Hand-over from the visit to a hobby brand that sells radio-control gear under its own label and has it made under contract. They want a standard-size digital servo for model aircraft, cars and boats, 200,000 a year.

**Fit.** It goes into the usual bay: a 41 × 20.5 mm opening with four fixing points on 48.8 × 10 mm centres, for the common grommets that need 4.4 mm holes. There is 30 mm of depth below the mounting face and 20 mm above it, horn included. The limit on mass is 40 g. Customers own drawers full of horns for the 25-tooth, 6 mm output spline, so that is fixed. The horn we supply must take 1.5 mm pushrods 7.5 mm from the axis, on any of four sides.

**Work.** At 7.4 V: 0.38 N m stalled, 0.13 N m lasting, and 375°/s unloaded. That means a 50 N pull at the rod, or 1.7 kg for long periods. Travel is 60° each way, and a wrong command must not turn the position sensing past its range. Free play at the horn stays under 1.5°.

**Electrics.** The supply is 4.8 to 7.4 V, with 8.4 V from a fresh pack. Peak draw is 11 W at 7.4 V. Commands are 1 to 2 ms pulses or the serial bus, on the same wire. The receiver has three 0.64 mm square pins at 2.54 mm pitch and may be 250 mm away. People tug on leads: 10 N must not reach the connections inside.

**Surroundings.** −10 to 45 °C, vibration and dust. They don't ask for waterproofing.

**Ownership.** Customers should be able to replace worn drive parts with a hobby screwdriver. The brand wants a label of at least 9 × 14 mm on the top.

**Design reasoning**

**What the bay and the rod leave me**

The 20.5 mm opening sets the width. I make the case 20 mm wide and 40.5 mm long. With 1.1 mm walls, the room inside is 17.8 × 38.3 mm. A 16 mm brushed motor fits that width standing upright, and 16.5 mm of length suits the depth. Such a motor gives about 2.6 mN m stalled and 17,000 rpm free at 7.4 V.

Those two figures and the brief fix the reduction. The speed needs 375°/s, or 62.5 rpm, so the ratio can't exceed 17,000 / 62.5 = 272. The torque, with a train efficiency that I put at 60%, needs at least 0.38 / (0.0026 × 0.6) = 244. I have a narrow window to hit.

**254 to 1 in a room 17.8 mm wide**

Three stages would need about 6.3:1 each. The last has to be module 0.4 for strength, and there even a 9-tooth pinion calls for a 57-tooth wheel, 22.8 mm across, which is wider than the room. Four stages fit: 9:51, 10:50, 10:35 and 16:41, together 254:1. The first two are module 0.3 and the last two 0.4.

Strung out in line on separate axes, their centre distances add up to 9 + 9 + 9 + 11.4 = 38.4 mm, more than the room's whole length before any wheel is drawn. So I fold the train. The first and third gears share a pin in the middle of the case, and the second runs on a pin directly above the motor. From motor to output is now 20.4 mm.

The fold has a price: the second pin stands where the motor pinion is. I put a small tower on the deck over the pinion, open on one side so that the first gear's rim can reach in. The tower's top holds the pin, and the second gear is shaped like a hat that covers the tower.

At stall the meshes carry about 2, 9, 24 and 46 N. The last is 0.38 N m over the 8.2 mm pitch radius. Divided by face and module, that is 46 / (4 × 0.4) = 29 MPa, and the tooth root sees perhaps two to three times as much. Unfilled nylon that has taken up moisture yields near 50 MPa, so all four gears are glass-filled. The second is PBT between nylon neighbours, which avoids like on like there. The third and output gears are both nylon, which I accept at their low speed, in silicone grease. The motor pinion is brass, because only 0.35 mm of metal is left between its bore and its tooth roots.

**Holding the output against the rod**

The rod pulls at mid-thickness of the horn, 7.7 mm above the middle of the upper bearing. The lower journal is about 9.6 mm below that bearing. A 50 N pull therefore puts 50 × 7.7 / 9.6 = 40 N on the journal and 90 N on the bearing. The tooth force can add 35 N and 14 N. In a plain 6 mm bore with a friction of 0.1, 90 N would cost 27 N mm, or 7% of the stall torque. I use a 6 × 10 × 2.5 mm ball bearing there. The lower journal stays plain: the gear's skirt turns on a hollow boss of the deck and loses 75 × 0.1 × 2.75 = 21 N mm at worst.

The boss is hollow because the potentiometer sits below it, on the output's own axis. A sensor geared off the train would be easier to place, but it would read the backlash too. Here the flatted shaft goes up through the boss into the output gear, where four ribs grip it without play. The potentiometer reads 110° each way. A lug on the output gear meets posts in the top cover at 95°, so a sensor fitted at mid-range never reaches its ends.

**Three mouldings, split across the axes**

A case split lengthwise would cut every pin and bearing seat in two. I stack three parts instead, so every seat is a full round hole and the steel that forms it can be ground to size. The middle case carries the deck, with the drive unit below and the gears above. The top cover holds the bearing, the upper pin ends and the mounting tabs. The bottom cover closes the board's room. At 200,000 a year all three are injection moulded, with at least 0.5° of draft on the main walls. The material is PBT with 30% glass, since a nylon case would swell with moisture and move the gear centres.

Four 2 × 28 mm screws run from below through the whole stack and cut their threads about 5 mm into the top cover.

The gears are moulded too. Three of them run on 1.5 mm hardened pins, with bores reamed to 0.02 mm of play, because bore play shows up at the horn. The horn is plain nylon, which gives more in a crash than the filled grade. It is a 21 mm disc with twelve 1.6 mm holes in four rows, so a rod can go on any side.

**Board and lead**

The board lies under the motor, 0.4 mm clear of its end cap. Motor and potentiometer are soldered straight into it, so there are no loose wires inside except the lead's. A controller drives the motor through a bridge of four transistors. The lead leaves through a rubber piece that the closing case squeezes by 0.5 mm. About 290 mm of lead runs from there to a bought three-way plug.

**Putting it together**

The pinion is pressed onto the motor's shaft. Motor, potentiometer and the lead, already threaded through its rubber, are soldered to the board and tested as one unit. The unit goes up into the middle case until two hooks snap under the potentiometer, and two M1.6 screws hold the motor. After the strain relief and bottom cover, the first gear goes in: down beside the tower, 5 mm sideways under its roof, then onto its boss. Pins, second gear, output gear, third gear, bearing and top cover follow from above. Then come the case screws, label and horn.

For service the same four screws release both covers, so the owner has to hold the bottom one on while changing gears. The threads are in plastic and won't stand endless refitting.

An output gear pressed into its bearing would have to be pushed out, and a centre pin tight in the deck would trap the first gear under the tower's roof. So the gear's journal is 5.97 mm in the 6 mm bearing, and the pin's lower seat is 1.53 mm. Bearing and centre pin come off with the top cover, and the gears lift out by hand. As the cover goes back on, the pin enters the third gear first, which has a lead-in at both ends. The owner leaves the servo in mid-travel before opening it. An output gear put back half a turn out then shows at once, because its lug bars the third gear.

Motor, potentiometer, board and lead are sold as one spare. With the gears and the bottom cover off, the owner undoes the two motor screws and puts a 2 mm blade up through each of two 2.6 mm holes in the board. Leaning the blade outward bends a hook by the 0.4 mm that it gave on the way in, and the unit draws out downward.

**Against the brief**

- Bay: met. The case is 40.7 mm long just under the tabs and 20 mm wide, in an opening of 41 × 20.5 mm. The lead's rubber stands out 1.4 mm, so the servo goes in tilted, lead end first. The four holes on 48.8 × 10 mm are 4.4 mm at the top and, with draft, 4.3 mm at the underside, which a rubber grommet takes up.
- Depth and height: met, 27 mm of the 30 below the mounting face and 17.8 mm of the 20 above.
- Mass: not shown. I estimate 36 g against 40, but the bought parts alone take about 20 g, of which the motor is 15 g. Mouldings, fitted board and lead must be summed from their volumes, and the case thinned if the total passes 40 g.
- Spline and horn: met, 25 teeth and 5.9 mm over the tips, with rod holes from 7.5 mm.
- Stall torque and 50 N pull: to be tested. 2.6 mN m × 254 × 0.6 = 0.40 N m, less losses in lead and bridge, leaves about 0.38 and no margin. Nor are the teeth proven: three times 29 MPa is 87 MPa, or 99 MPa at 8.4 V, and damp PA6 with 30% glass breaks near 110 MPa, less when warm or loaded often. The last mesh needs a fatigue sum, and a wider face if that fails.
- Lasting 0.13 N m and 1.7 kg at 7.5 mm: to be tested for motor heat. A full stall turns 7.4 × 0.75 = 5.6 W into heat, most of it in the motor, and must be short. A jammed rudder can keep it there, so the controller cuts a stalled motor back to the lasting torque before it overheats. Tests at 8.4 V and 45 °C must set the delay.
- Speed: to be tested. 17,000 / 254 is 67 rpm, or 401°/s, before friction.
- Travel: met, 95° each way to the stops, beyond the 60° asked and inside the sensor's 110°. At full speed the rotor holds about 0.1 J, so hitting a stop hard can load the teeth beyond stall. There is no clutch. Stripped teeth would leave a plane's rudder loose, so the controller also halts every command short of the stops, at an angle to be tested.
- Free play: about 1.2° by sum, 0.4° from the teeth, 0.6° from the bores and 0.2° from the two fits that slide by hand; to be tested. Of their 0.03 mm each, the bearing's gives 0.01 mm at the last mesh and the pin's 0.02 mm, and 0.03 / 8.2 is 0.2°. The last mesh has only 0.03 mm of backlash, and damp nylon may swell into part of it. The centre pin's seat may also stand 0.045 mm off its place, which opens that mesh by 0.02 mm, another 0.1°, or closes it as much. The full tolerance sum is still to be done, and the seat's zone narrowed if it passes 1.5°.
- Supply range and both command types: to be tested on the board.
- Peak draw: 1.5 A × 7.4 V = 11 W as the motor reverses, right at the limit; to be tested. If it goes over, the controller must reverse more gently.
- Plug and lead length: met, 2.54 mm pitch and about 290 mm for a receiver 250 mm away.
- 10 N tug: to be tested. Only the rubber's grip holds the wires. If they slip, it must be moulded onto them.
- Temperature and vibration: to be tested. Dust: the seams are plain lips without seals, so this is to be tested too. There is also a 0.3 mm gap round the output, above an open bearing; a shielded one is 3 mm wide and would need a deeper seat.
- Replacing drive parts: met. A screwdriver opens the case, and the second and third gears lift off. The output gear slides out of its bearing with 6 − 5.97 = 0.03 mm of play, and the centre pin out of the deck with 1.53 − 1.5 = 0.03 mm, which frees the first gear. Motor and potentiometer are soldered in, so they can only be changed together with board and lead, as one spare.
- Label: met, 10.4 × 15.6 mm in a recess, against 9 × 14 mm.
- 200,000 a year: the moulded parts suit it; not costed.

**Jammed rudders**

Both limits in the controller have no shape in the model that follows. They hold up the servo's release until tests have set the delay and the angle.

design.py (build123d, millimetres) builds the pieces and their assembly, and ends with product, the parts list, where each made piece names the folder of its shop programs. Its other words: bodies: what moves as one, the first standing still; joins: how the copies of a body hold; joints: a tree, each at 0 in the pose drawn; stops: copies that meet at the end of a range; couples: gears, screws, belts and cables; cables: drawn only; order: each copy with the way it comes from, and how far; show: about six seconds of the product at work; stands: false if it is held, hung or bolted down; mounted: what a wall, door or bench holds; part_of: the larger machine; yearly: how many are made in a year; spec: the ratings, loads, sizes and flows of such a product; drives: what moves each axis; tools: tool points with their payload; tolerances: datums, sizes and fits that matter, by piece. Part 1 of 2:

FILE: design.py
"""Standard-size digital RC servo: three-part case, four spur stages, 25-tooth output with a round horn."""
from math import acos, cos, degrees, pi, radians, sin, tan

from build123d import *


# ---- Case. Heights count from its underside; +x is the end with the output and the lead.
CASE_L, CASE_W, CASE_H, CASE_R = 40.5, 20, 36.1, 0.9
LOWER_SEAM, UPPER_SEAM = 2.5, 24.3
DRAFT, STEEP_DRAFT, SHUT_OFF = 0.5, 2, 3  # the last where steel closes on steel
WALL = 1.1
ROOM_L, ROOM_W = CASE_L - 2 * WALL, CASE_W - 2 * WALL
LIP_T, LIP_H, LIP_PLAY, LIP_GAP = 0.7, 0.6, 0.1, 0.8  # locating lips at both seams
BOTTOM_LIP_H = 0.4  # stays clear of the board
LEAD_IN, ROOT_R = 0.3, 0.4  # mouths of holes, and inside corners
# Fits, on the diameter. The core pins of the seats are ground to size after the first shots; the gears' bores are reamed.
RUN_PLAY, JOURNAL_PLAY, PILOT_PLAY, SLIP_PLAY = 0.02, 0.06, 0.02, 0.12  # gear on pin, output on its boss, motor's nose, the potentiometer's collar and key
PIN_FIT, BEARING_FIT, PUSH_FIT = 0.01, 0.02, 0.04  # tight: pins and bearing in their full round seats, and plastic on plastic
HAND_PLAY = 0.03  # slides apart by hand for service: output gear in its bearing, centre pin in the middle case
SEAT_ZONE = 0.09  # across the zone that holds the axes of the motor's seat and the centre pin's
SCREW_X, SCREW_Y = 17.9, 7.65
SCREW_PLACES = [(i * SCREW_X, j * SCREW_Y) for i in (-1, 1) for j in (-1, 1)]
COLUMN_R = 1.95  # corner columns round the screws

# ---- Top cover
LEDGE_Z, LEDGE_R = 35.6, 0.6
NOSE_Z, SLOPE_X, SLOPE_R = 32.8, -3.8, 20
BEVEL_X, BEVEL_Z, BEVEL_R = 17.7, 33.1, 1
PAD_W, PAD_R, PAD_EDGE_R, PAD_ROOT_Z = 17.3, 0.6, 0.2, 32.8
LABEL_PAD_X, LABEL_PAD_ROOT_X = (-14.2, -2.1), -17
BOSS_PAD_X, BOSS_PAD_ROOT_X = (-0.7, 18.3), 19.9
LOBE_R, LOBE_GROOVE, LOBE_BLEND = 2.3, 1, 0.5
LABEL_X, LABEL_L, LABEL_W, LABEL_T, LABEL_R = -8.2, 10.4, 15.6, 0.2, 0.4
LABEL_PLAY, LABEL_DEPTH = 0.15, 0.25
BOSS_ROOT_D, BOSS_NECK_D, BOSS_NECK_Z, BOSS_RING_D, BOSS_Z, BOSS_HOLE_D = 14, 10.9, 37.7, 10, 38.2, 6.6
# The tabs suit the standard servo bay: a 41 x 20.5 cut-out and four grommet holes.
TAB_SPAN, TAB_W, TAB_Z, TAB_T, TAB_R = 55, 18, 27, 2.4, 0.8
TAB_HOLE_D, TAB_HOLE_X, TAB_HOLE_Y, TAB_BLEND = 4.4, 48.8, 10, 0.6
RIB_T, RIB_ROOT_H, RIB_KNEE, RIB_TOE_X = 1.3, 1.6, (23.3, 0.9), 24.1
ROOF_Z, PILOT_TOPS = 34.7, (31.9, 33.7)  # the screws' pilot holes at the nose and at the output end
VAULT_W, VAULT_R = (15.5, 15.3), 2.5  # the hollow under the pads, at its foot and at the roof
TAB_RIM, TAB_POCKET = 0.9, 1.1  # the tabs are cored from below

# ---- Gear train: (module, pinion teeth, wheel teeth, pinion's profile shift, backlash in modules), from the motor on
# At the stall torque the meshes carry 2, 9, 24 and 46 N, so the gears are glass-filled. All run in silicone grease.
# The backlash comes off the wheels' teeth. It leaves 0.4 degrees of play at the output, the bores 0.6 more, and the fits that slide by hand 0.2.
STAGE_1 = 0.3, 9, 51, 0.4, 0.3
STAGE_2 = 0.3, 10, 50, 0.4, 0.2
STAGE_3 = 0.4, 10, 35, 0.3, 0.1
STAGE_4 = 0.4, 16, 41, 0.2, 0.07  # the play of the output's journal lets this mesh open further
PRESSURE_ANGLE = 20
PINION_ROOT, WHEEL_ROOT = 0.3, 0.55  # height of the round root, in modules
FAST_SINK = 0.15  # tips and roots of the two fast wheels lie this much lower, in modules, so that no tooth bottoms
OUTPUT_X = 9.7
CENTRE_X = OUTPUT_X - STAGE_4[0] * (STAGE_4[1] + STAGE_4[2]) / 2
MOTOR_X = CENTRE_X - STAGE_1[0] * (STAGE_1[1] + STAGE_1[2]) / 2
PIN_D, CENTRE_PIN_L, SECOND_PIN_L, PIN_TOP, PIN_END_PLAY, PIN_CHAMFER = 1.5, 14, 8, 35.2, 0.15, 0.1
GEAR_BORE, PIN_SEAT, PIN_SLIDE = PIN_D + RUN_PLAY, PIN_D - PIN_FIT, PIN_D + HAND_PLAY
SOCKET_D, THRUST_D, END_PLAY = 3.6, 2.8, 0.05  # the pins' bosses, their thrust faces, and the play at each
FIRST_FACE, SECOND_FACE, THIRD_FACE, OUTPUT_FACE, WHEEL_GAP = 1, 1.8, 2.4, 4, 0.4  # the wheels, and the air between them
FIRST_Z, PILOT_RING, HAT_D, HAT_WALL, THIRD_WEB, THIRD_HUB, THIRD_RIM_D = 23.1, (3.1, 4.9, 0.3), 9.2, 1, 1.3, 0.35, 10.6
SECOND_Z = FIRST_Z + FIRST_FACE + WHEEL_GAP
THIRD_Z = OUTPUT_Z = SECOND_Z + SECOND_FACE + WHEEL_GAP
FIRST_H, HAT_H, THIRD_PINION_FACE = THIRD_Z - END_PLAY - FIRST_Z, OUTPUT_Z + OUTPUT_FACE - SECOND_Z, OUTPUT_FACE + WHEEL_GAP
SECOND_H, THIRD_H = HAT_H + WHEEL_GAP + THIRD_FACE, THIRD_PINION_FACE + THIRD_WEB + THIRD_HUB
CENTRE_SOCKET_Z, SECOND_SOCKET_Z = THIRD_Z + THIRD_H + 3 * END_PLAY, SECOND_Z + SECOND_H + 2 * END_PLAY  # mouths of the top cover's sockets
PINION_L, PINION_BORE, PINION_CHAMFER = 2.2, 1.48, 0.2

# ---- Output gear. The spline is the 25-tooth, 6 mm servo standard.
SPLINE_TEETH, SPLINE_D, SPLINE_ROOT_D, SPLINE_Z, SPLINE_TOP = 25, 5.9, 5.4, 38.6, 42.5
OUTPUT_WEB, OUTPUT_RIM_D, OUTPUT_END_PLAY = 2, 12.4, 0.2
OUTPUT_SKIRT_D, SKIRT_Z, JOURNAL_BORE, JOURNAL_BORE_L, DRILL_POINT = 8, 24.7, 5.5, 3.8, 118  # the skirt reaches down to a low journal
OUTPUT_HUB_D, KEY_RIB_R, KEY_RIB_Z, KEY_SOCKET_TOP, HORN_PILOT_D = 6.8, 0.3, 31.7, 33.6, 2.2
LUG_W, LUG_R, LUG_H, TRAVEL = 2.4, 7.3, 2.4, 95  # stop lug, and the travel each way
STOP_L, STOP_T, STOP_WEB, STOP_Z, STOP_R = 2.4, 2.2, 1.2, 31.1, 5.3  # stop posts in the top cover, each tied to the wall
BEARING_BORE, BEARING_D, BEARING_W, BEARING_Z = 6, 10, 2.5, 34.4  # MR106
BEARING_RACES, SEAT_D, SEAT_RELIEF_D = (7.3, 8.7), 12.2, 8.8

# ---- Deck of the middle case
DECK_Z, DECK_TOP, MOTOR_Z, MOTOR_SEAT_D, MOTOR_EAR_W = 21.4, 22.6, 20.9, 7.6, 3.8
TOWER_D, TOWER_BORE, TOWER_CEILING, TOWER_ROOF, TOWER_TOP, WINDOW_X = 6.4, 4.3, 26.5, 27.4, 29.35, 0.8
PEDESTAL_D, JOURNAL_D, JOURNAL_TOP, POT_SEAT_D = 6.6, JOURNAL_BORE - JOURNAL_PLAY, 27.5, 7
DECK_RIB_T, DECK_RIB_PITCH, WHEEL_BAY_R, WHEEL_BAY_W, PIN_FLOOR_T = 1, 5.2, 8, 5.6, 0.8
CRADLE_Z, CRADLE_T, CRADLE_ARC, FENCE_Z, FENCE_L, FENCE_PITCH = 14, 1, 100, 16, 1.8, 7.6
HOOK_W, HOOK_T, HOOK_PLAY, BARB, BARB_LAND, BARB_RAMP = 3, 0.8, 0.05, 0.4, 0.3, 1  # the hooks bend by 1% as the potentiometer passes
RAIL_X, RAIL_Y, RAIL = 12, 8.4, (0.8, 1.6)

# ---- Bottom cover
HEAD_Z, HEAD_NOTCH_R, BOTTOM_TAPER, BOTTOM_R = 1.3, 2, 6, 0.6
FLOOR_T, POST_D, POST_PLACES = 1, 2, [(RAIL_X, y) for y in (-6.6, 6.6)]
PIP_D, PIP_H, PIP_CRUSH = 0.6, 0.3, 0.05  # the posts' points press the board's free end onto its rails

# ---- Motor, potentiometer and board
MOTOR_D, MOTOR_L, MOTOR_SHAFT_D, MOTOR_SHAFT_L, MOTOR_EDGE_R = 16, 16.5, 1.5, 4.1, 0.8
MOTOR_NOSE_D, MOTOR_NOSE_H, MOTOR_TAIL_D, MOTOR_TAIL_H = 5, 1.4, 4, 1.4
MOTOR_HOLE_Y, TERMINAL_Y, TERMINAL, TERMINAL_HOLE_D = 5, 5.5, (1.2, 0.3), 1.5
MOTOR_GAP = 0.4  # air between the motor's plastic end cap and the board, set by the soldering jig
PINION_Z = MOTOR_Z + MOTOR_SHAFT_L - PINION_L  # pressed on until it is flush with the shaft's end
ARMATURE_D, ARMATURE_L, MAGNET_BORE, CAN_END_T = 11.4, 10, 12, 1.5
POT_L, POT_W, POT_H, POT_TOP, POT_COLLAR_D, POT_COLLAR_H = 11, 10, 4.2, 18.5, 4.8, 2.2
POT_SHAFT_D, POT_FLATS, POT_SHAFT_TOP, POT_ROTOR_D = 3.5, 2, 33.2, 8
POT_PITCH, POT_LEG, POT_LEG_X, POT_HOLE_D = 2.5, (0.3, 0.7), 12.8, 1
CATCH_PLAY = 0.2  # under the potentiometer's body, for the hooks' barbs to snap into
CATCH_Z = POT_TOP - POT_H - CATCH_PLAY
SEAT_PLAY, TAIL_L = 0.15, 0.9
CLOSE_PLAY, UNIT_END_PLAY = 0.02, 0.05  # inside the bought units
BOARD_L, BOARD_W, BOARD_T, BOARD_NOTCH_R, BOARD_BAY = 37.4, 17, 0.8, 2.3, (0.8, 7.6)
BOARD_TOP = MOTOR_Z - MOTOR_L - MOTOR_GAP
BOARD_Z = BOARD_TOP - BOARD_T
LEAD_PAD_X, LEAD_PAD_PITCH, LEAD_HOLE_D = 16.2, 1.8, 0.8
HOOK_PORT_D = 2.6  # lets a 2 mm screwdriver up to the potentiometer's hooks

# ---- Horn
HORN_D, HORN_T, HORN_TOP, HORN_HUB_D, HORN_Z = 21, 2, 44.4, 8, 38.9
HORN_HOLE_D, HORN_HOLE_R, HORN_HOLE_PITCH = 1.6, 7.5, 3.6
MOAT_D, MOAT_DEPTH, COLLAR_D, COLLAR_H, COLLAR_BORE, HORN_RIBS, HORN_RIB_T = 9.3, 0.4, 6.8, 0.4, 5.6, 8, 0.4
HORN_SEAT_Z = 43.3

# ---- Screws: (thread, length, head diameter, head height, width of the cross)
CASE_SCREW, HORN_SCREW = (2, 28, 3.4, 1.2, 2), (2.6, 8, 5.2, 1.5, 2.7)
HORN_SCREW_ANGLE = 30
MOTOR_SCREW, MOTOR_SCREW_PITCH, MOTOR_SCREW_Z = (1.6, 3, 3.2, 1.3, 1.6), 0.35, 22.3
MOTOR_SCREW_PLACES = [(MOTOR_X, way * MOTOR_HOLE_Y) for way in (-1, 1)]
CASE_SCREW_THREAD_L, PILOT_SHARE, SCREW_PLAY, SCREW_LEAD_IN = 10, 0.85, 0.2, 0.5

# ---- Lead. The plug is the three-way J type, for 0.64 square pins at 2.54.
WIRE_D, WIRE_PITCH, LEAD_Z = 1.2, 1.25, 2.6
RELIEF_Z, RELIEF_OUT, RELIEF_W, RELIEF_H, RELIEF_R, RELIEF_TAPER = 3, 1.4, 7, 3.4, 0.5, 10
RELIEF_NECK_W, RELIEF_IN, RELIEF_BED_W = 5.6, 0.9, 7.4
NOTCH_H = 2.9  # closing the case squeezes the relief's neck onto the wires
PLUG_L, PLUG_W, PLUG_T, PLUG_PITCH, PLUG_CELL, PLUG_PIN = 14, 7.9, 2.6, 2.54, 1.8, 0.64
PLUG_RIB, PLUG_GRIP_L, PLUG_WINDOW_X, PLUG_LATCH, PLUG_MOUTH = (8.5, 1.3, 0.8), 1.5, (5.2, 9.2), (1.1, 0.8), 1
CONTACT_X, CONTACT_BOX_L, CONTACT_CRIMP_L, CONTACT_L = 1, 5.6, 3, 12
# The 300 mm lead lies coiled: (length, turn to the left, twist at the end) of each stretch
LEAD_RUN = [(4.8, 55, 0), (21, 0, 90), *((pi * r, 180, 90) for r in (17, 16.3, 15.6, 14.9, 14.2)), (12, 120, 30), (6, 0, 0)]

BASE = (Align.CENTER, Align.CENTER, Align.MIN)
TOP = (Align.CENTER, Align.CENTER, Align.MAX)


def lean(height, angle=DRAFT):
    """What a drafted wall gives way over a height."""
    return height * tan(radians(angle))


def polar(r, angle):
    return r * cos(angle), r * sin(angle)


def level(z, x=0):
    """The horizontal plane at height z, with its origin at x."""
    return Plane((x, 0, z), x_dir=(1, 0, 0))


def side_view(*points, x=0):
    """An outline in the long centre plane, from (x, z) or (radius, z) points."""
    with BuildSketch(Plane.XZ.shift_origin((x, 0, 0))) as outline:
        Polygon(*points, align=None)
    return outline.sketch


def turned(*points, x=0, mode=Mode.ADD):
    """Revolves (radius, z) points about the upright axis at x."""
    return revolve(side_view(*points, x=x), Axis((x, 0, 0), (0, 0, 1)), mode=mode)


def bore(d, mouth, end, x=0, y=0, lead_in=LEAD_IN, draft=0):
    """Cuts a round hole from the height mouth to the height end, with a lead-in."""
    way, r = 1 if end > mouth else -1, d / 2
    section = side_view((0, mouth), (r + lead_in / 2, mouth), (r, mouth + way * lead_in), (r - lean(abs(end - mouth), draft), end), (0, end), x=x)
    revolve(section.moved(Location((0, y, 0))), Axis((x, y, 0), (0, 0, 1)), mode=Mode.SUBTRACT)


def notched(length, width, corner_r, notch_r, z):
    """A rectangle whose corners give way to the four case screws."""
    with BuildSketch(level(z)) as outline:
        Rectangle(length, width)
        reach = CASE_W / 2
        with Locations(*((x + (reach - notch_r) * x / SCREW_X, y + (reach - notch_r) * y / SCREW_Y) for x, y in SCREW_PLACES)):
            RectangleRounded(2 * reach, 2 * reach, notch_r, mode=Mode.SUBTRACT)
        if corner_r:
            fillet([v for v in outline.vertices() if abs(v.X) > length / 2 - 0.01 or abs(v.Y) > width / 2 - 0.01], corner_r)
    return outline.sketch


def lips(z, gap, end):
    """Four strips that stand inside the next moulding's walls; the one at the end -1 or 1 has a gap."""
    with BuildSketch(level(z)) as strips:
        with GridLocations(0, ROOM_W - 2 * LIP_PLAY - LIP_T, 1, 2):
            Rectangle(2 * (SCREW_X - COLUMN_R - LIP_GAP), LIP_T)
        with GridLocations(ROOM_L - 2 * LIP_PLAY - LIP_T, 0, 2, 1):
            Rectangle(LIP_T, 2 * (SCREW_Y - COLUMN_R - LIP_GAP))
        with Locations((end * ROOM_L / 2, 0)):
            Rectangle(4 * LIP_T, gap, mode=Mode.SUBTRACT)
    return strips.sketch


def teeth(module, count, shift, backlash, root, first, z, sink=0):
    """An involute spur gear's outline, with a tooth at the angle first."""
    alpha, pitch_r = radians(PRESSURE_ANGLE), module * count / 2
    base_r, tip_r, root_r = pitch_r * cos(alpha), pitch_r + module * (1 + shift - sink), pitch_r - module * (1.25 - shift + sink)
    at_base = (pi / 2 + 2 * shift * tan(alpha) - backlash) / count + tan(alpha) - alpha
    form_r = root_r + root * module  # the root is round below this
    start_r = max(base_r, form_r)
    radii = [start_r + (tip_r - start_r) * (k / 4) ** 1.5 for k in range(5)]
    flank = [(r, at_base - tan(acos(base_r / r)) + acos(base_r / r)) for r in radii]
    with BuildSketch(level(z)) as outline:
        with BuildLine():
            for k in range(count):
                middle, step, foot = radians(first) + 2 * pi * k / count, 2 * pi / count, flank[0][1]
                for side in (-1, 1):
                    Spline(*(polar(r, middle + side * half) for r, half in flank))
                    if form_r < base_r:
                        Line(polar(form_r, middle + side * foot), polar(base_r, middle + side * foot))
                ThreePointArc(*(polar(tip_r, middle + side * flank[-1][1]) for side in (-1, 0, 1)))
                ThreePointArc(polar(form_r, middle + foot), polar(root_r, middle + step / 2), polar(form_r, middle + step - foot))
        make_face()
    return outline.sketch


def pinion(stage, toward, z):
    """The stage's pinion, with a tooth toward its wheel."""
    module, count, _, shift, _ = stage
    return teeth(module, count, shift, 0, PINION_ROOT, toward, z)


def wheel(stage, toward, z, sink=0):
    """The stage's wheel, with a gap toward its pinion."""
    module, _, count, shift, backlash = stage
    return teeth(module, count, -shift, backlash, WHEEL_ROOT, toward + 180 / count, z, sink)


def spline(z, tight=0):
    step, tip_r, root_r = 2 * pi / SPLINE_TEETH, (SPLINE_D - tight) / 2, (SPLINE_ROOT_D - tight) / 2
    tooth = ((root_r, -0.4), (tip_r, -0.1), (tip_r, 0.1), (root_r, 0.4))
    with BuildSketch(level(z)) as outline:
        Polygon(*(polar(r, (k + share) * step) for k in range(SPLINE_TEETH) for r, share in tooth), align=None)
    return outline.sketch


def flats(z, play=0):
    """The potentiometer shaft's keyed end."""
    with BuildSketch(level(z)) as outline:
        Circle((POT_SHAFT_D + play) / 2)
        Rectangle(POT_FLATS + play, 2 * POT_SHAFT_D, mode=Mode.INTERSECT)
    return outline.sketch


def pad(top_x, root_x):
    """A raised pad of the top cover, between two x at its top and two at its root."""
    with BuildPart() as raised:
        flare = 2 * lean(CASE_H - PAD_ROOT_Z, STEEP_DRAFT)
        for (x0, x1), z, width in ((root_x, PAD_ROOT_Z, PAD_W + flare), (top_x, CASE_H, PAD_W)):
            with BuildSketch(level(z, (x0 + x1) / 2)):
                RectangleRounded(x1 - x0, width, PAD_R)
        loft(ruled=True)
    return raised.part


def lobe_corners(raised):
    """The two upright edges where the lobe, or its groove, meets a pad's straight side."""
    upright = raised.edges().filter_by(lambda e: abs((e @ 0).Z - (e @ 1).Z) > 1 and 1 < abs(e.center().Y) < PAD_W / 4)
    return upright.sort_by_distance((CENTRE_X, 0, CASE_H))[:2]


def make_top_cover():
    end, tab_top, run = CASE_L / 2, TAB_Z + TAB_T, lean(CASE_H - PAD_ROOT_Z, STEEP_DRAFT)
    with BuildPart() as label_pad:
        add(pad(LABEL_PAD_X, (LABEL_PAD_ROOT_X, LABEL_PAD_X[1] + run)))
        turned((0, PAD_ROOT_Z), (LOBE_R + run, PAD_ROOT_Z), (LOBE_R, CASE_H), (0, CASE_H), x=CENTRE_X)
        fillet(lobe_corners(label_pad), LOBE_BLEND)
        fillet(label_pad.edges().group_by(Axis.Z)[-1], PAD_EDGE_R)
    with BuildPart() as boss_pad:
        add(pad(BOSS_PAD_X, (BOSS_PAD_X[0] - run, BOSS_PAD_ROOT_X)))
        notch_r = LOBE_R + LOBE_GROOVE
        turned((0, PAD_ROOT_Z), (notch_r - run, PAD_ROOT_Z), (notch_r, CASE_H), (0, CASE_H), x=CENTRE_X, mode=Mode.SUBTRACT)
        fillet(lobe_corners(boss_pad), LOBE_BLEND)
        fillet(boss_pad.edges().group_by(Axis.Z)[-1], PAD_EDGE_R)
    with BuildPart() as room:
        extrude(notched(ROOM_L, ROOM_W, ROOT_R, COLUMN_R, UPPER_SEAM), ROOF_Z - UPPER_SEAM, taper=DRAFT)
        under_ledge = ((-end, NOSE_Z - WALL), (SLOPE_X, LEDGE_Z - WALL), (BEVEL_X - WALL / 2, LEDGE_Z - WALL), (end, BEVEL_Z - 1.5 * WALL))
        extrude(side_view((end, UPPER_SEAM), (-end, UPPER_SEAM), *under_ledge), CASE_W, both=True, mode=Mode.INTERSECT)
        for x0, z, width in ((LABEL_PAD_ROOT_X + WALL / 2, PAD_ROOT_Z - WALL, VAULT_W[0]), (LABEL_PAD_X[0] + WALL / 2, ROOF_Z, VAULT_W[1])):
            x1 = OUTPUT_X + (ROOF_Z - z) / 10
            with BuildSketch(level(z, (x0 + x1) / 2)):
                RectangleRounded(x1 - x0, width, VAULT_R)
        loft(ruled=True)
    with BuildPart() as cover:
        # Shell, with its sloping nose and bevelled end
        with BuildSketch(level(UPPER_SEAM)):
            RectangleRounded(CASE_L, CASE_W, CASE_R)
        extrude(amount=CASE_H - UPPER_SEAM, taper=2 * DRAFT)
        with BuildSketch(Plane.XZ) as side:
            Polygon((-end, 0), (end, 0), (end, BEVEL_Z), (BEVEL_X, LEDGE_Z), (SLOPE_X, LEDGE_Z), (-end, NOSE_Z), align=None)
            knee, bevel = side.vertices().group_by(Axis.Y)[-1].sort_by(Axis.X)
            fillet(knee, SLOPE_R)
            fillet(side.vertices().sort_by_distance(bevel)[0], BEVEL_R)
        extrude(amount=CASE_W, both=True, mode=Mode.INTERSECT)
        crown = [e for f in cover.faces() if f.normal_at().Z > 0.5 for e in f.edges()]
        fillet([e for e in crown if crown.count(e) == 1], LEDGE_R)
        # Pads, label recess and output boss
        add([label_pad.part, boss_pad.part])
        with BuildSketch(level(CASE_H, LABEL_X)):
            RectangleRounded(LABEL_L + 2 * LABEL_PLAY, LABEL_W + 2 * LABEL_PLAY, LABEL_R)
        extrude(amount=-LABEL_DEPTH, mode=Mode.SUBTRACT)
        turned((0, CASE_H), (BOSS_ROOT_D / 2, CASE_H), (BOSS_NECK_D / 2, BOSS_NECK_Z), (BOSS_RING_D / 2, BOSS_NECK_Z),
               (BOSS_RING_D / 2 - 0.1, BOSS_Z), (0, BOSS_Z), x=OUTPUT_X)
        fillet([cover.edges().filter_by_position(Axis.Z, z, z).sort_by(SortBy.LENGTH)[-1] for z in (BOSS_NECK_Z, BOSS_Z)], PAD_EDGE_R)
        # Mounting tabs with their ribs; under a tab the wall is drafted the other way
        with BuildSketch(level(TAB_Z)):
            RectangleRounded(TAB_SPAN, TAB_W, TAB_R)
        extrude(amount=TAB_T, taper=2 * DRAFT)
        fillet(cover.edges().filter_by_position(Axis.Z, tab_top, tab_top).filter_by(lambda e: abs(e.center().X) > end + 1), PAD_EDGE_R)
        root = end - lean(tab_top + TAB_BLEND - UPPER_SEAM, 2 * DRAFT)
        with BuildSketch(Plane.XZ), Locations((0, tab_top)):  # a tab blends into the wall
            Rectangle(2 * (root + TAB_BLEND), TAB_BLEND, align=(Align.CENTER, Align.MIN))
            with Locations((0, TAB_BLEND)), GridLocations(2 * (root + TAB_BLEND), 0, 2, 1):
                Circle(TAB_BLEND, mode=Mode.SUBTRACT)
        extrude(amount=TAB_W / 2 - 1.5 * PAD_EDGE_R, both=True)
        under_tab = end + lean(TAB_Z - UPPER_SEAM, STEEP_DRAFT)
        extrude(side_view((-end, UPPER_SEAM), (end, UPPER_SEAM), (under_tab, TAB_Z), (-under_tab, TAB_Z)), TAB_W / 2, both=True)
        rib = ((RIB_TOE_X, tab_top), (RIB_KNEE[0], tab_top + RIB_KNEE[1]), (end - 0.3, tab_top + RIB_ROOT_H))
        extrude(side_view(*rib, *((-x, z) for x, z in rib[::-1])), RIB_T / 2, both=True)
        with Locations(level(TAB_Z)), GridLocations(TAB_HOLE_X, TAB_HOLE_Y, 2, 2):
            Cone(TAB_HOLE_D / 2 - lean(TAB_T, 2 * DRAFT), TAB_HOLE_D / 2, TAB_T, align=BASE, mode=Mode.SUBTRACT)
        with BuildSketch(level(TAB_Z)), GridLocations((TAB_SPAN + CASE_L) / 2, 0, 2, 1):  # pockets
            RectangleRounded((TAB_SPAN - CASE_L) / 2 - 2 * TAB_RIM, TAB_HOLE_Y - TAB_HOLE_D - 2 * TAB_RIM, TAB_R)
        extrude(amount=TAB_POCKET, taper=STEEP_DRAFT, mode=Mode.SUBTRACT)
        # Gear room, bearing seat, stop posts and pin sockets
        add(room.part, mode=Mode.SUBTRACT)
        turned((0, BEARING_Z), (SEAT_D / 2, BEARING_Z), (SEAT_D / 2 + 0.1, LEDGE_Z), (0, LEDGE_Z), x=OUTPUT_X)
        with BuildSketch(level(STOP_Z, OUTPUT_X)):
            for way in (-1, 1):
                with Locations(Rot(0, 0, way * TRAVEL) * Pos(STOP_R, way * (LUG_W + STOP_T) / 2)):
                    Rectangle(STOP_L, STOP_T, align=(Align.MIN, Align.CENTER))
                    Rectangle(CASE_W / 2 - STOP_R - WALL / 2, STOP_WEB, align=(Align.MIN, Align.CENTER))
        extrude(amount=ROOF_Z + 0.2 - STOP_Z, taper=-DRAFT)
        bearing_top = BEARING_Z + BEARING_W
        bore(BEARING_D - BEARING_FIT, BEARING_Z, bearing_top, OUTPUT_X)
        turned((0, bearing_top), (SEAT_RELIEF_D / 2, bearing_top), (SEAT_RELIEF_D / 2 - 0.3, bearing_top + 0.3),
               (BOSS_HOLE_D / 2 + 0.05, bearing_top + 0.3), (BOSS_HOLE_D / 2, BOSS_Z), (0, BOSS_Z), x=OUTPUT_X, mode=Mode.SUBTRACT)
        for x, mouth, d in ((CENTRE_X, CENTRE_SOCKET_Z, SOCKET_D), (MOTOR_X, SECOND_SOCKET_Z, THRUST_D)):
            turned((0, mouth), (d / 2, mouth), (d / 2 + ROOT_R, ROOF_Z), (0, ROOF_Z), x=x)
            bore(PIN_SEAT, mouth, PIN_TOP + PIN_END_PLAY, x)
        for x, y in SCREW_PLACES:
            bore(PILOT_SHARE * CASE_SCREW[0], UPPER_SEAM, PILOT_TOPS[x > 0], x, y, SCREW_LEAD_IN, DRAFT)
    return cover.part


def pinion_room():
    """The half section of the motor nose's full round seat and of the room above it."""
    seat_r, room_r = (MOTOR_NOSE_D + PILOT_PLAY) / 2, TOWER_BORE / 2
    return ((0, MOTOR_Z), (seat_r + LEAD_IN / 2, MOTOR_Z), (seat_r, MOTOR_Z + LEAD_IN), (seat_r, DECK_TOP),
            (room_r + lean(TOWER_CEILING - DECK_TOP, SHUT_OFF), DECK_TOP + LEAD_IN), (room_r, TOWER_CEILING), (0, TOWER_CEILING))


def hook_windows():
    """The openings through the deck over the barbs of the potentiometer's hooks."""
    with BuildPart() as windows:
        for way in (-1, 1):
            for z in (CATCH_Z, DECK_TOP):
                rise = z - CATCH_Z
                outer, inner = POT_W / 2 + HOOK_PLAY + lean(rise), POT_W / 2 - 2 * BARB - lean(rise, SHUT_OFF)
                with BuildSketch(level(z, OUTPUT_X)), Locations((0, way * (outer + inner) / 2)):
                    Rectangle(HOOK_W + 2 * lean(rise, SHUT_OFF), outer - inner)
            loft(ruled=True)
    return windows.part


def hooks():
    """Two arms that hang from the deck and snap under the potentiometer's body."""
    catch, side = CATCH_Z, POT_W / 2 + HOOK_PLAY
    tip, point = catch - BARB_LAND - BARB_RAMP, POT_W / 2 - BARB
    with BuildPart() as arms:
        with BuildSketch(Plane.YZ.offset(OUTPUT_X)):
            Polygon((side + lean(DECK_Z - catch), DECK_Z), (side, catch), (point, catch), (point + lean(BARB_LAND, STEEP_DRAFT), catch - BARB_LAND),
                    (side + 0.1, tip), (side + HOOK_T, tip), (side + HOOK_T + lean(DECK_Z - tip, 2 * DRAFT), DECK_Z), align=None)
            mirror(about=Plane.YZ)
        extrude(amount=HOOK_W, both=True)
        root, end = HOOK_W / 2 + lean(DECK_Z - catch), HOOK_W / 2 - lean(catch - tip)
        extrude(side_view((-root, DECK_Z), (-end, tip), (end, tip), (root, DECK_Z), x=OUTPUT_X), CASE_W, both=True, mode=Mode.INTERSECT)
    return arms.part


def make_middle_case():
    motor_axis = Axis((MOTOR_X, 0, 0), (0, 0, 1))
    with BuildPart() as tower:  # houses the motor pinion and carries the second pin; it is open toward the first gear
        turned((0, DECK_TOP), (TOWER_D / 2, DECK_TOP), (TOWER_D / 2 - lean(TOWER_ROOF - DECK_TOP), TOWER_ROOF), (0, TOWER_ROOF), x=MOTOR_X)
        split(bisect_by=Plane((MOTOR_X + WINDOW_X, 0, DECK_TOP), z_dir=(-1, 0, -lean(1, STEEP_DRAFT))))
        turned((0, TOWER_CEILING), (TOWER_BORE / 2, TOWER_CEILING), (SOCKET_D / 2, TOWER_TOP), (0, TOWER_TOP), x=MOTOR_X)
    with BuildPart() as case:
        with BuildSketch(level(LOWER_SEAM)):
            RectangleRounded(CASE_L, CASE_W, CASE_R)
        extrude(amount=UPPER_SEAM - LOWER_SEAM, taper=DRAFT)
        # Room for the drive unit, and the sunk deck with its lips and ribs; a bay in the rim clears the second gear
        extrude(notched(ROOM_L, ROOM_W, 2 * ROOT_R, COLUMN_R, LOWER_SEAM), DECK_Z - LOWER_SEAM, taper=DRAFT, mode=Mode.SUBTRACT)
        fillet(case.edges().filter_by_position(Axis.Z, DECK_Z, DECK_Z), ROOT_R)
        inset = 2 * (LIP_PLAY + LIP_T)
        extrude(notched(ROOM_L - inset, ROOM_W - inset, ROOT_R, COLUMN_R, DECK_TOP), UPPER_SEAM - DECK_TOP, mode=Mode.SUBTRACT)
        with Locations((MOTOR_X, 0, DECK_TOP)):
            Cylinder(WHEEL_BAY_R, UPPER_SEAM - DECK_TOP, align=BASE, mode=Mode.SUBTRACT)
        extrude(lips(UPPER_SEAM, WHEEL_BAY_W, -1), LIP_H, taper=STEEP_DRAFT)
        with Locations((OUTPUT_X, 0, DECK_TOP)), GridLocations(DECK_RIB_PITCH, 0, 2, 1):
            Box(DECK_RIB_T, ROOM_W - inset, UPPER_SEAM - DECK_TOP, align=BASE)
        # Motor's seat with its two screw holes, and the tower
        with BuildSketch(level(MOTOR_Z, MOTOR_X)):
            Circle(MOTOR_SEAT_D / 2)
            SlotCenterToCenter(2 * MOTOR_HOLE_Y, MOTOR_EAR_W, rotation=90)
        extrude(amount=DECK_Z - MOTOR_Z)
        add(tower.part)
        turned(*pinion_room(), x=MOTOR_X, mode=Mode.SUBTRACT)
        with Locations(level(DECK_TOP)), Locations(*MOTOR_SCREW_PLACES):
            CounterBoreHole((MOTOR_SCREW[0] + SCREW_PLAY) / 2, (MOTOR_SCREW[2] + SCREW_PLAY) / 2, DECK_TOP - MOTOR_SCREW_Z, DECK_TOP - MOTOR_Z)
        bore(PIN_SEAT, TOWER_TOP, PIN_TOP - SECOND_PIN_L, MOTOR_X)
        # Motor cradle, and over it the centre pin's boss, which also centres the first gear until the pin is in
        cradle_r, give = MOTOR_D / 2 + SEAT_PLAY, lean(DECK_Z - CRADLE_Z)
        cradle = side_view((cradle_r - MOTOR_EDGE_R, DECK_Z), (cradle_r - MOTOR_EDGE_R * 0.7, MOTOR_Z), (cradle_r, MOTOR_Z - MOTOR_EDGE_R * 0.7),
                           (cradle_r + give, CRADLE_Z + 0.5), (cradle_r + give + 0.2, CRADLE_Z),
                           (cradle_r + give + CRADLE_T, CRADLE_Z), (cradle_r + 2 * give + CRADLE_T, DECK_Z), x=MOTOR_X)
        revolve(cradle.rotate(motor_axis, -CRADLE_ARC / 2), motor_axis, CRADLE_ARC)
        first_seat, pin_floor = FIRST_Z - END_PLAY, PIN_TOP - CENTRE_PIN_L
        turned((0, DECK_TOP), (THRUST_D / 2 + 0.1, DECK_TOP), (THRUST_D / 2, first_seat), (0, first_seat), x=CENTRE_X)
        turned((0, pin_floor - PIN_FLOOR_T), (PIN_D / 2, pin_floor - PIN_FLOOR_T), (SOCKET_D / 2 - 0.2, MOTOR_Z + 0.2), (SOCKET_D / 2, DECK_Z), (0, DECK_Z), x=CENTRE_X)
        bore(PIN_SLIDE, first_seat, pin_floor, CENTRE_X)
        # Hollow boss for the output gear, and under it the potentiometer's seat
        shoulder = SKIRT_Z - OUTPUT_END_PLAY
        turned((0, POT_TOP), (POT_SEAT_D / 2, POT_TOP), (POT_SEAT_D / 2 + 0.1, DECK_Z), (PEDESTAL_D / 2, DECK_Z), (PEDESTAL_D / 2, DECK_TOP),
               (PEDESTAL_D / 2 - 0.1, shoulder), (JOURNAL_D / 2, shoulder), (JOURNAL_D / 2, JOURNAL_TOP - LEAD_IN),
               (JOURNAL_D / 2 - LEAD_IN / 2, JOURNAL_TOP), (0, JOURNAL_TOP), x=OUTPUT_X)
        collar_top = POT_TOP + POT_COLLAR_H + SEAT_PLAY
        bore(POT_COLLAR_D + SLIP_PLAY, POT_TOP, collar_top, OUTPUT_X)
        turned((0, collar_top), (POT_COLLAR_D / 2, collar_top), (POT_SHAFT_D / 2 + 0.2, collar_top + 1), (POT_SHAFT_D / 2 + 0.1, JOURNAL_TOP), (0, JOURNAL_TOP),
               x=OUTPUT_X, mode=Mode.SUBTRACT)
        # Four fences grip the potentiometer's sides against turning, and two hooks keep it up on its seat
        with BuildSketch(level(DECK_Z, OUTPUT_X)):
            with GridLocations(FENCE_PITCH, POT_W - PUSH_FIT - 2 * lean(DECK_Z - POT_TOP) + CRADLE_T, 2, 2):
                Rectangle(FENCE_L, CRADLE_T)
        extrude(amount=FENCE_Z - DECK_Z, taper=DRAFT)
        chamfer(case.edges().filter_by_position(Axis.Z, FENCE_Z, FENCE_Z).filter_by(Axis.X).sort_by(Axis.Y)[2:6], LEAD_IN)
        add(hooks())
        add(hook_windows(), mode=Mode.SUBTRACT)
        # Rails that hold the board down
        with BuildSketch(level(BOARD_TOP, RAIL_X)):
            with GridLocations(0, 2 * RAIL_Y, 1, 2):
                Rectangle(*RAIL)
        extrude(amount=DECK_Z + ROOT_R - BOARD_TOP, taper=-DRAFT)
        # Screw holes and the notch for the strain relief
        waist, half = (CASE_SCREW[0] + SCREW_PLAY) / 2, (UPPER_SEAM - LOWER_SEAM) / 2
        with Locations(level(LOWER_SEAM + half)), Locations(*SCREW_PLACES):
            Cone(waist, waist + lean(half), half, align=BASE, mode=Mode.SUBTRACT)
            Cone(waist + lean(half), waist, half, align=TOP, mode=Mode.SUBTRACT)
        with Locations((CASE_L / 2 - WALL / 2, 0, RELIEF_Z)):
            Box(2 * WALL, RELIEF_NECK_W, NOTCH_H, mode=Mode.SUBTRACT)
    return case.part


def make_bottom_cover():
    with BuildPart() as cover:
        with BuildSketch(level(LOWER_SEAM)):
            RectangleRounded(CASE_L, CASE_W, CASE_R)
        extrude(amount=-LOWER_SEAM, taper=BOTTOM_TAPER)
        fillet(cover.edges().group_by(Axis.Z)[0], BOTTOM_R)
        # Corners sunk for the screw heads
        with BuildSketch(level(HEAD_Z)):
            Rectangle(CASE_L + 1, CASE_W + 1)
            add(notched(CASE_L + 1, CASE_W + 1, 0, HEAD_NOTCH_R, 0), mode=Mode.SUBTRACT)
        extrude(amount=-HEAD_Z, taper=-BOTTOM_TAPER, mode=Mode.SUBTRACT)
        # Tray, lips and the posts under the board
        inset = 2 * (LIP_PLAY + LIP_T)
        extrude(notched(ROOM_L - inset, ROOM_W - inset, ROOT_R, HEAD_NOTCH_R + FLOOR_T, LOWER_SEAM), FLOOR_T - LOWER_SEAM, taper=STEEP_DRAFT, mode=Mode.SUBTRACT)
        fillet(cover.edges().filter_by_position(Axis.Z, FLOOR_T, FLOOR_T), 0.75 * ROOT_R)
        extrude(lips(LOWER_SEAM, RELIEF_BED_W, 1), BOTTOM_LIP_H, taper=STEEP_DRAFT)
        post_h = BOARD_Z + PIP_CRUSH - PIP_H - FLOOR_T
        with Locations(level(FLOOR_T + post_h)), Locations(*POST_PLACES):
            Cone(POST_D / 2, POST_D / 2 - lean(post_h, STEEP_DRAFT), post_h, align=TOP)
            Cone(PIP_D / 2, PIP_D / 4, PIP_H, align=BASE)
        with Locations(level(HEAD_Z)), Locations(*SCREW_PLACES):
            Cylinder((CASE_SCREW[0] + SCREW_PLAY) / 2, LOWER_SEAM - HEAD_Z, align=BASE, mode=Mode.SUBTRACT)
        # Bed of the strain relief
        with Locations((CASE_L / 2 - WALL / 2, 0, RELIEF_Z)):
            Box(2 * WALL, RELIEF_NECK_W, NOTCH_H, mode=Mode.SUBTRACT)
        with Locations((ROOM_L / 2 - RELIEF_IN, 0, RELIEF_Z)):
            Box(2 * RELIEF_IN, RELIEF_BED_W, RELIEF_H, mode=Mode.SUBTRACT)
    return cover.part


def make_first_gear():
    inside, outside, depth = PILOT_RING
    with BuildPart() as gear:
        extrude(wheel(STAGE_1, 180, 0, FAST_SINK), FIRST_FACE)
        extrude(pinion(STAGE_2, 180, FIRST_FACE), FIRST_H - FIRST_FACE)
        turned((inside / 2, 0), (inside / 2 + depth / 2, -depth), (outside / 2 - depth / 2, -depth), (outside / 2, 0))
        bore(GEAR_BORE, FIRST_H, 0)
    return gear.part


def make_second_gear():
    seat, ceiling = TOWER_TOP + END_PLAY - SECOND_Z, HAT_H - HAT_WALL
    inner_r, give = HAT_D / 2 - HAT_WALL, lean(ceiling, 2 * DRAFT)
    with BuildPart() as gear:
        extrude(wheel(STAGE_2, 0, 0, FAST_SINK), SECOND_FACE)
        turned((0, SECOND_FACE), (HAT_D / 2, SECOND_FACE), (HAT_D / 2 - give, HAT_H), (0, HAT_H))
        fillet(gear.edges().group_by(Axis.Z)[-1], 0.6)
        turned((0, 0), (inner_r, 0), (inner_r - give, ceiling - 0.3), (inner_r - give - 0.3, ceiling), (THRUST_D / 2 + ROOT_R, ceiling),
               (THRUST_D / 2, seat), (0, seat), mode=Mode.SUBTRACT)
        extrude(pinion(STAGE_3, 0, HAT_H), SECOND_H - HAT_H)
        bore(GEAR_BORE, seat, SECOND_H)
    return gear.part


def make_third_gear():
    """The hub ends low in the wheel's hollow, which takes the top cover's socket."""
    rim_top, web_top = THIRD_PINION_FACE + THIRD_FACE, THIRD_PINION_FACE + THIRD_WEB
    with BuildPart() as gear:
        extrude(pinion(STAGE_4, 0, 0), THIRD_PINION_FACE)
        extrude(wheel(STAGE_3, 180, THIRD_PINION_FACE), THIRD_FACE)
        turned((0, web_top), (THIRD_RIM_D / 2 - 0.2, web_top), (THIRD_RIM_D / 2, rim_top), (0, rim_top), mode=Mode.SUBTRACT)
        fillet(gear.edges().filter_by_position(Axis.Z, web_top, web_top).filter_by(GeomType.CIRCLE), ROOT_R)
        turned((0, web_top), (THRUST_D / 2 + ROOT_R, web_top), (THRUST_D / 2, THIRD_H), (0, THIRD_H))
        for mouth in (0, THIRD_H):  # after service the pin comes from above, with the top cover
            bore(GEAR_BORE, mouth, THIRD_H / 2)
    return gear.part


def make_output_gear():
    shoulder, neck, top, socket = (z - OUTPUT_Z for z in (BEARING_Z, SPLINE_Z, SPLINE_TOP, KEY_SOCKET_TOP))
    web, skirt, journal_r = OUTPUT_FACE - OUTPUT_WEB, SKIRT_Z - OUTPUT_Z, (BEARING_BORE - HAND_PLAY) / 2
    key, bore_r = skirt + JOURNAL_BORE_L, JOURNAL_BORE / 2
    with BuildPart() as gear:
        # Cored wheel, skirt, hub, and the journal for the bearing with its lead-in
        extrude(wheel(STAGE_4, 180, 0), OUTPUT_FACE)
        turned((OUTPUT_SKIRT_D / 2, 0), (OUTPUT_RIM_D / 2, 0), (OUTPUT_RIM_D / 2 - 0.2, web), (OUTPUT_SKIRT_D / 2 + 0.2, web), mode=Mode.SUBTRACT)
        fillet(gear.edges().filter_by_position(Axis.Z, web, web).filter_by(GeomType.CIRCLE), 1.5 * ROOT_R)
        turned((0, skirt), (OUTPUT_SKIRT_D / 2 - 0.2, skirt), (OUTPUT_SKIRT_D / 2, 0), (0, 0))
        turned((0, OUTPUT_FACE), (OUTPUT_HUB_D / 2 + 0.1, OUTPUT_FACE), (OUTPUT_HUB_D / 2, shoulder), (journal_r, shoulder),
               (journal_r, shoulder + BEARING_W), (SPLINE_D / 2 + 0.01, shoulder + BEARING_W + LEAD_IN), (SPLINE_D / 2 + 0.01, neck), (0, neck))
        with BuildSketch(level(OUTPUT_FACE)):  # stop lug
            Rectangle(LUG_R, LUG_W, align=(Align.MIN, Align.CENTER))
        extrude(amount=LUG_H, taper=DRAFT)
        # Spline, with a lead-in at its tip
        extrude(spline(neck), top - neck)
        turned((SPLINE_D / 2 + 0.1, top - 0.5), (SPLINE_D / 2 + 0.1, top), (SPLINE_ROOT_D / 2 - 0.1, top), mode=Mode.SUBTRACT)
        # Lower bearing bore, the screw's pilot hole, and the potentiometer's socket, where four ribs grip its flats without play
        turned((0, skirt), (bore_r + LEAD_IN / 2, skirt), (bore_r, skirt + LEAD_IN / 2), (bore_r, key), (0, key + lean(bore_r, 90 - DRILL_POINT / 2)), mode=Mode.SUBTRACT)
        extrude(flats(key, SLIP_PLAY), socket - key, mode=Mode.SUBTRACT)
        with Locations(level(KEY_RIB_Z - OUTPUT_Z)), GridLocations(POT_FLATS - PUSH_FIT + 2 * KEY_RIB_R, POT_SHAFT_D / 2, 2, 2):
            Cylinder(KEY_RIB_R, KEY_SOCKET_TOP - KEY_RIB_Z, align=BASE)
            Cone(KEY_RIB_R / 2, KEY_RIB_R, 2 * LEAD_IN, align=TOP)
        with Locations(level(top)):
            CounterSinkHole(HORN_PILOT_D / 2, HORN_PILOT_D / 2 + LEAD_IN, top - socket, 90)
    return gear.part


def make_motor_pinion():
    module, count, _, shift, _ = STAGE_1
    tip_r = module * (count / 2 + 1 + shift)
    with BuildPart() as gear:
        extrude(pinion(STAGE_1, 0, 0), PINION_L)
        turned((tip_r - PINION_CHAMFER, PINION_L), (tip_r + PINION_CHAMFER, PINION_L - 2 * PINION_CHAMFER), (tip_r + PINION_CHAMFER, PINION_L), mode=Mode.SUBTRACT)
        Cylinder(PINION_BORE / 2, PINION_L, align=BASE, mode=Mode.SUBTRACT)
    return gear.part

def make_horn():
    top, socket, seat = HORN_TOP - HORN_Z, SPLINE_TOP - HORN_Z, HORN_SEAT_Z - HORN_Z
    under, moat, collar = top - HORN_T, top - MOAT_DEPTH, top + COLLAR_H
    with BuildPart() as horn:
        turned((0, 0), (HORN_HUB_D / 2 - lean(under, 2 * DRAFT), 0), (HORN_HUB_D / 2, under), (HORN_D / 2, under),
               (HORN_D / 2 - lean(HORN_T, 2 * DRAFT), top), (MOAT_D / 2, top), (MOAT_D / 2 - 0.1, moat),
               (COLLAR_D / 2, moat), (COLLAR_D / 2 - 0.05, collar), (0, collar))
        circles = horn.edges().filter_by(GeomType.CIRCLE)
        fillet(circles.filter_by_position(Axis.Z, top, top).sort_by(SortBy.RADIUS)[-1], PAD_EDGE_R)
        circles = horn.edges().filter_by(GeomType.CIRCLE)
        fillet(circles.filter_by_position(Axis.Z, under, under).sort_by(SortBy.RADIUS)[0], 0.4)
        # Ribs round the screw's collar
        rib = side_view((COLLAR_D / 2 - 0.3, moat), (MOAT_D / 2 + 0.1, moat), (MOAT_D / 2 + 0.1, top - 0.1), (COLLAR_D / 2 - 0.1, collar), (COLLAR_D / 2 - 0.3, collar))
        for k in range(HORN_RIBS):
            extrude(rib.rotate(Axis.Z, 360 * k / HORN_RIBS), HORN_RIB_T / 2, both=True)
        # Four rows of three holes for pushrods
        with Locations(level(under)), PolarLocations(HORN_HOLE_R, 4), GridLocations(0, HORN_HOLE_PITCH, 1, 3):
            Cylinder(HORN_HOLE_D / 2, HORN_T, align=BASE, mode=Mode.SUBTRACT)
        # Seat of the screw, and the splined socket with its lead-in
        turned((0, seat), (COLLAR_BORE / 2 - 0.05, seat), (COLLAR_BORE / 2, collar), (0, collar), mode=Mode.SUBTRACT)
        Cylinder((HORN_SCREW[0] + SCREW_PLAY) / 2, seat, align=BASE, mode=Mode.SUBTRACT)
        extrude(spline(0, PUSH_FIT), socket, mode=Mode.SUBTRACT)
        turned((0, 0), (SPLINE_D / 2 + 0.15, 0), (SPLINE_ROOT_D / 2 - 0.1, 0.5), (0, 0.5), mode=Mode.SUBTRACT)
    return horn.part


def make_strain_relief():
    """The origin is in the case's outer face."""
    with BuildPart() as relief:
        Box(WALL, RELIEF_NECK_W, RELIEF_H, align=(Align.MAX, Align.CENTER, Align.CENTER))
        with BuildSketch(Plane.YZ):
            RectangleRounded(RELIEF_W, RELIEF_H, RELIEF_R)
        extrude(amount=RELIEF_OUT, taper=RELIEF_TAPER)
        with BuildSketch(Plane.YZ.offset(-WALL)):  # inner flange
            RectangleRounded(RELIEF_W, RELIEF_H, RELIEF_R)
        extrude(amount=-RELIEF_IN)
        with BuildSketch(Plane.YZ), Locations((0, LEAD_Z - RELIEF_Z)):
            SlotCenterToCenter(2 * WIRE_PITCH, WIRE_D)
        extrude(amount=WALL + RELIEF_IN, both=True, mode=Mode.SUBTRACT)
    return relief.part


def make_label():
    with BuildPart() as label:
        with BuildSketch():
            RectangleRounded(LABEL_L, LABEL_W, LABEL_R)
        extrude(amount=LABEL_T)
    return label.part


MOTOR_PADS = [(MOTOR_X, way * TERMINAL_Y) for way in (1, -1)]
POT_PADS = [(POT_LEG_X, k * POT_PITCH) for k in (-1, 0, 1)]
LEAD_PADS = [(LEAD_PAD_X, k * LEAD_PAD_PITCH) for k in (-1, 0, 1)]
HOOK_PORTS = [(OUTPUT_X, way * (POT_W / 2 - 2 * BARB)) for way in (-1, 1)]


def board_outline():
    with BuildSketch() as outline:
        add(notched(BOARD_L, BOARD_W, 0, BOARD_NOTCH_R, 0))
        with Locations((BOARD_L / 2 + 1 - BOARD_BAY[0], 0)):
            RectangleRounded(2, BOARD_BAY[1], 0.5, mode=Mode.SUBTRACT)
        with Locations((MOTOR_X, 0)):
            Circle(MOTOR_TAIL_D / 2 + 0.2, mode=Mode.SUBTRACT)
    return outline.sketch


def make_circuit_board():
    with BuildPart() as board:
        extrude(board_outline(), BOARD_T)
        for places, d in ((MOTOR_PADS, TERMINAL_HOLE_D), (POT_PADS, POT_HOLE_D), (LEAD_PADS, LEAD_HOLE_D), (HOOK_PORTS, HOOK_PORT_D)):
            with Locations(*places):
                Hole(d / 2)
    return board.part


def make_motor():
    """Steel can with two tapped holes, magnet, and the plastic end cap with the terminals; the origin is in the front face."""
    with BuildPart() as motor:
        Cylinder(MOTOR_D / 2, MOTOR_L, align=TOP)
        fillet(motor.edges().group_by(Axis.Z)[-1], MOTOR_EDGE_R)
        Cylinder(MOTOR_NOSE_D / 2, MOTOR_NOSE_H, align=BASE)
        chamfer(motor.edges().group_by(Axis.Z)[-1], LEAD_IN / 2)
        with Locations((0, 0, -MOTOR_L)):
            Cylinder(MOTOR_TAIL_D / 2, MOTOR_TAIL_H, align=TOP)
            with GridLocations(0, 2 * TERMINAL_Y, 1, 2):
                Box(*TERMINAL, MOTOR_GAP + BOARD_T + TAIL_L, align=TOP)
        with Locations((0, 0, -CAN_END_T)):
            Cylinder(MAGNET_BORE / 2, MOTOR_L - 2 * CAN_END_T, align=TOP, mode=Mode.SUBTRACT)
        with Locations((0, 0, MOTOR_NOSE_H)):
            Cylinder(MOTOR_SHAFT_D / 2 + CLOSE_PLAY, MOTOR_NOSE_H + MOTOR_L + UNIT_END_PLAY, align=TOP, mode=Mode.SUBTRACT)
        with GridLocations(0, 2 * MOTOR_HOLE_Y, 1, 2):
            Cylinder(MOTOR_SCREW[0] / 2, CAN_END_T, align=TOP, mode=Mode.SUBTRACT)
    return motor.part


def make_motor_rotor():
    """Shaft, three-pole armature and commutator."""
    with BuildPart() as rotor:
        with Locations((0, 0, MOTOR_SHAFT_L)):
            Cylinder(MOTOR_SHAFT_D / 2, MOTOR_SHAFT_L + MOTOR_L, align=TOP)
        chamfer(rotor.edges().group_by(Axis.Z)[-1], 0.1)
        with Locations((0, 0, -CAN_END_T - UNIT_END_PLAY)):
            Cylinder(THRUST_D / 2, MOTOR_L - 2 * (CAN_END_T + UNIT_END_PLAY), align=TOP)
        with BuildSketch(level(-2 * CAN_END_T)):
            Circle(ARMATURE_D / 2)
            with PolarLocations(ARMATURE_D / 2, 3):
                SlotOverall(ARMATURE_D * 0.6, 1.4, mode=Mode.SUBTRACT)
        extrude(amount=-ARMATURE_L)
    return rotor.part


def make_potentiometer():
    """Body and legs; the origin is in the top face."""
    edge, foot, board, t = POT_L / 2, POT_LEG_X - OUTPUT_X, BOARD_TOP - POT_TOP, POT_LEG[0] / 2
    with BuildPart() as pot:
        with BuildSketch():
            RectangleRounded(POT_L, POT_W, 0.8)
        extrude(amount=-POT_H)
        Cylinder(POT_COLLAR_D / 2, POT_COLLAR_H, align=BASE)
        chamfer(pot.edges().group_by(Axis.Z)[-1], LEAD_IN)
        run = ((edge + t, -1), (edge + t, -POT_H - 1), (foot, board + 1.5), (foot, board - BOARD_T - TAIL_L))
        leg = side_view(*((x - t, z) for x, z in run), *((x + t, z) for x, z in run[::-1]))
        for _, y in POT_PADS:
            extrude(leg.moved(Location((0, y, 0))), POT_LEG[1] / 2, both=True)
        with Locations((0, 0, -1)):
            Cylinder(POT_ROTOR_D / 2 + 0.2, POT_H - 2, align=TOP, mode=Mode.SUBTRACT)
            Cylinder(POT_SHAFT_D / 2 + CLOSE_PLAY, POT_COLLAR_H + 1, align=BASE, mode=Mode.SUBTRACT)
    return pot.part


def make_potentiometer_shaft():
    key = JOURNAL_TOP + 0.5 - POT_TOP
    with BuildPart() as shaft:
        with Locations((0, 0, -1 - UNIT_END_PLAY)):
            Cylinder(POT_ROTOR_D / 2, POT_H - 2 - 2 * UNIT_END_PLAY, align=TOP)
            Cylinder(POT_SHAFT_D / 2, key + 1 + UNIT_END_PLAY, align=BASE)
        extrude(flats(key), POT_SHAFT_TOP - POT_TOP - key)
        chamfer(shaft.edges().group_by(Axis.Z)[-1], LEAD_IN)
    return shaft.part


def make_pin(length):
    with BuildPart() as pin:
        Cylinder(PIN_D / 2, length, align=BASE)
        chamfer(pin.edges().filter_by(GeomType.CIRCLE), PIN_CHAMFER)
    return pin.part


def make_centre_pin():
    return make_pin(CENTRE_PIN_L)


def make_second_pin():
    return make_pin(SECOND_PIN_L)


def make_ring(inside, outside):
    with BuildPart() as ring:
        with BuildSketch():
            Circle(outside / 2)
            Circle(inside / 2, mode=Mode.SUBTRACT)
        extrude(amount=BEARING_W)
        chamfer(ring.edges().filter_by(GeomType.CIRCLE), 0.1)
    return ring.part


def make_bearing_inner_ring():
    return make_ring(BEARING_BORE, BEARING_RACES[0])


def make_bearing_outer_ring():
    with BuildPart() as ring:
        add(make_ring(BEARING_RACES[1], BEARING_D))
        turned((BEARING_RACES[0] / 2 + 0.02, 0.3), (BEARING_RACES[1] / 2, 0.3), (BEARING_RACES[1] / 2, BEARING_W - 0.3), (BEARING_RACES[0] / 2 + 0.02, BEARING_W - 0.3))
    return ring.part


def make_screw(d, length, head_d, head_h, cross):
    """A cross-recessed screw; the origin is under its head."""
    with BuildPart() as screw:
        with BuildSketch(Plane.XZ):
            with BuildLine():
                Polyline((0, head_h), (0, -length), (0.35 * d, -length), (d / 2, 0.4 * d - length), (d / 2, 0), (head_d / 2, 0), (head_d / 2, head_h / 2))
                TangentArc((0, head_h), (head_d / 2, head_h / 2), tangent=(1, 0))
            make_face()
        revolve(axis=Axis.Z)
        slot = side_view((-cross / 2, head_h), (-cross / 6, 0.1), (cross / 6, 0.1), (cross / 2, head_h))
        for angle in (0, 90):
            extrude(slot.rotate(Axis.Z, angle), cross / 9, both=True, mode=Mode.SUBTRACT)
        with Locations((0, 0, 0.1)):
            Cone(cross / 8, cross / 4, head_h - 0.1, align=BASE, mode=Mode.SUBTRACT)
    return screw.part


def make_case_screw():
    return make_screw(*CASE_SCREW)


def make_motor_screw():
    return make_screw(*MOTOR_SCREW)


def make_horn_screw():
    return make_screw(*HORN_SCREW)


def make_plug_housing():
    """The wires enter at x = 0; the mating face is at x = PLUG_L."""
    ahead = (Align.MIN, Align.CENTER, Align.CENTER)
    with BuildPart() as plug:
        Box(PLUG_L, PLUG_W, PLUG_T, align=ahead)
        chamfer(plug.edges().filter_by(Axis.Z).group_by(Axis.X)[-1], 0.4)
        # Polarising rib and finger grip on the signal side
        with BuildSketch(level(PLUG_T / 2)):
            rib_l, rib_h, rib_t = PLUG_RIB
            Polygon((PLUG_L - rib_l, PLUG_W / 2), (PLUG_L - 0.4, PLUG_W / 2), (PLUG_L - 1.5, PLUG_W / 2 + rib_h), (PLUG_L - rib_l + 0.6, PLUG_W / 2 + rib_h), align=None)
        extrude(amount=-rib_t)
        with Locations((0, (PLUG_W + rib_h) / 2)):
            Box(PLUG_GRIP_L, rib_h, PLUG_T, align=ahead)
        with GridLocations(0, PLUG_PITCH, 1, 3):
            Box(CONTACT_X + CONTACT_L, PLUG_CELL, PLUG_CELL, align=ahead, mode=Mode.SUBTRACT)
            Box(PLUG_L, PLUG_MOUTH, PLUG_MOUTH, align=ahead, mode=Mode.SUBTRACT)
            # A window over each contact, and a latch that drops behind its box
            with Locations((PLUG_WINDOW_X[0], 0, PLUG_T / 2)):
                Box(PLUG_WINDOW_X[1] - PLUG_WINDOW_X[0], PLUG_CELL, PLUG_T / 2, align=ahead, mode=Mode.SUBTRACT)
            with Locations((PLUG_WINDOW_X[0], 0, PLUG_T / 2)):
                Box(CONTACT_X + CONTACT_L - CONTACT_BOX_L - PLUG_WINDOW_X[0], *PLUG_LATCH, align=(Align.MIN, Align.CENTER, Align.MAX))
    return plug.part
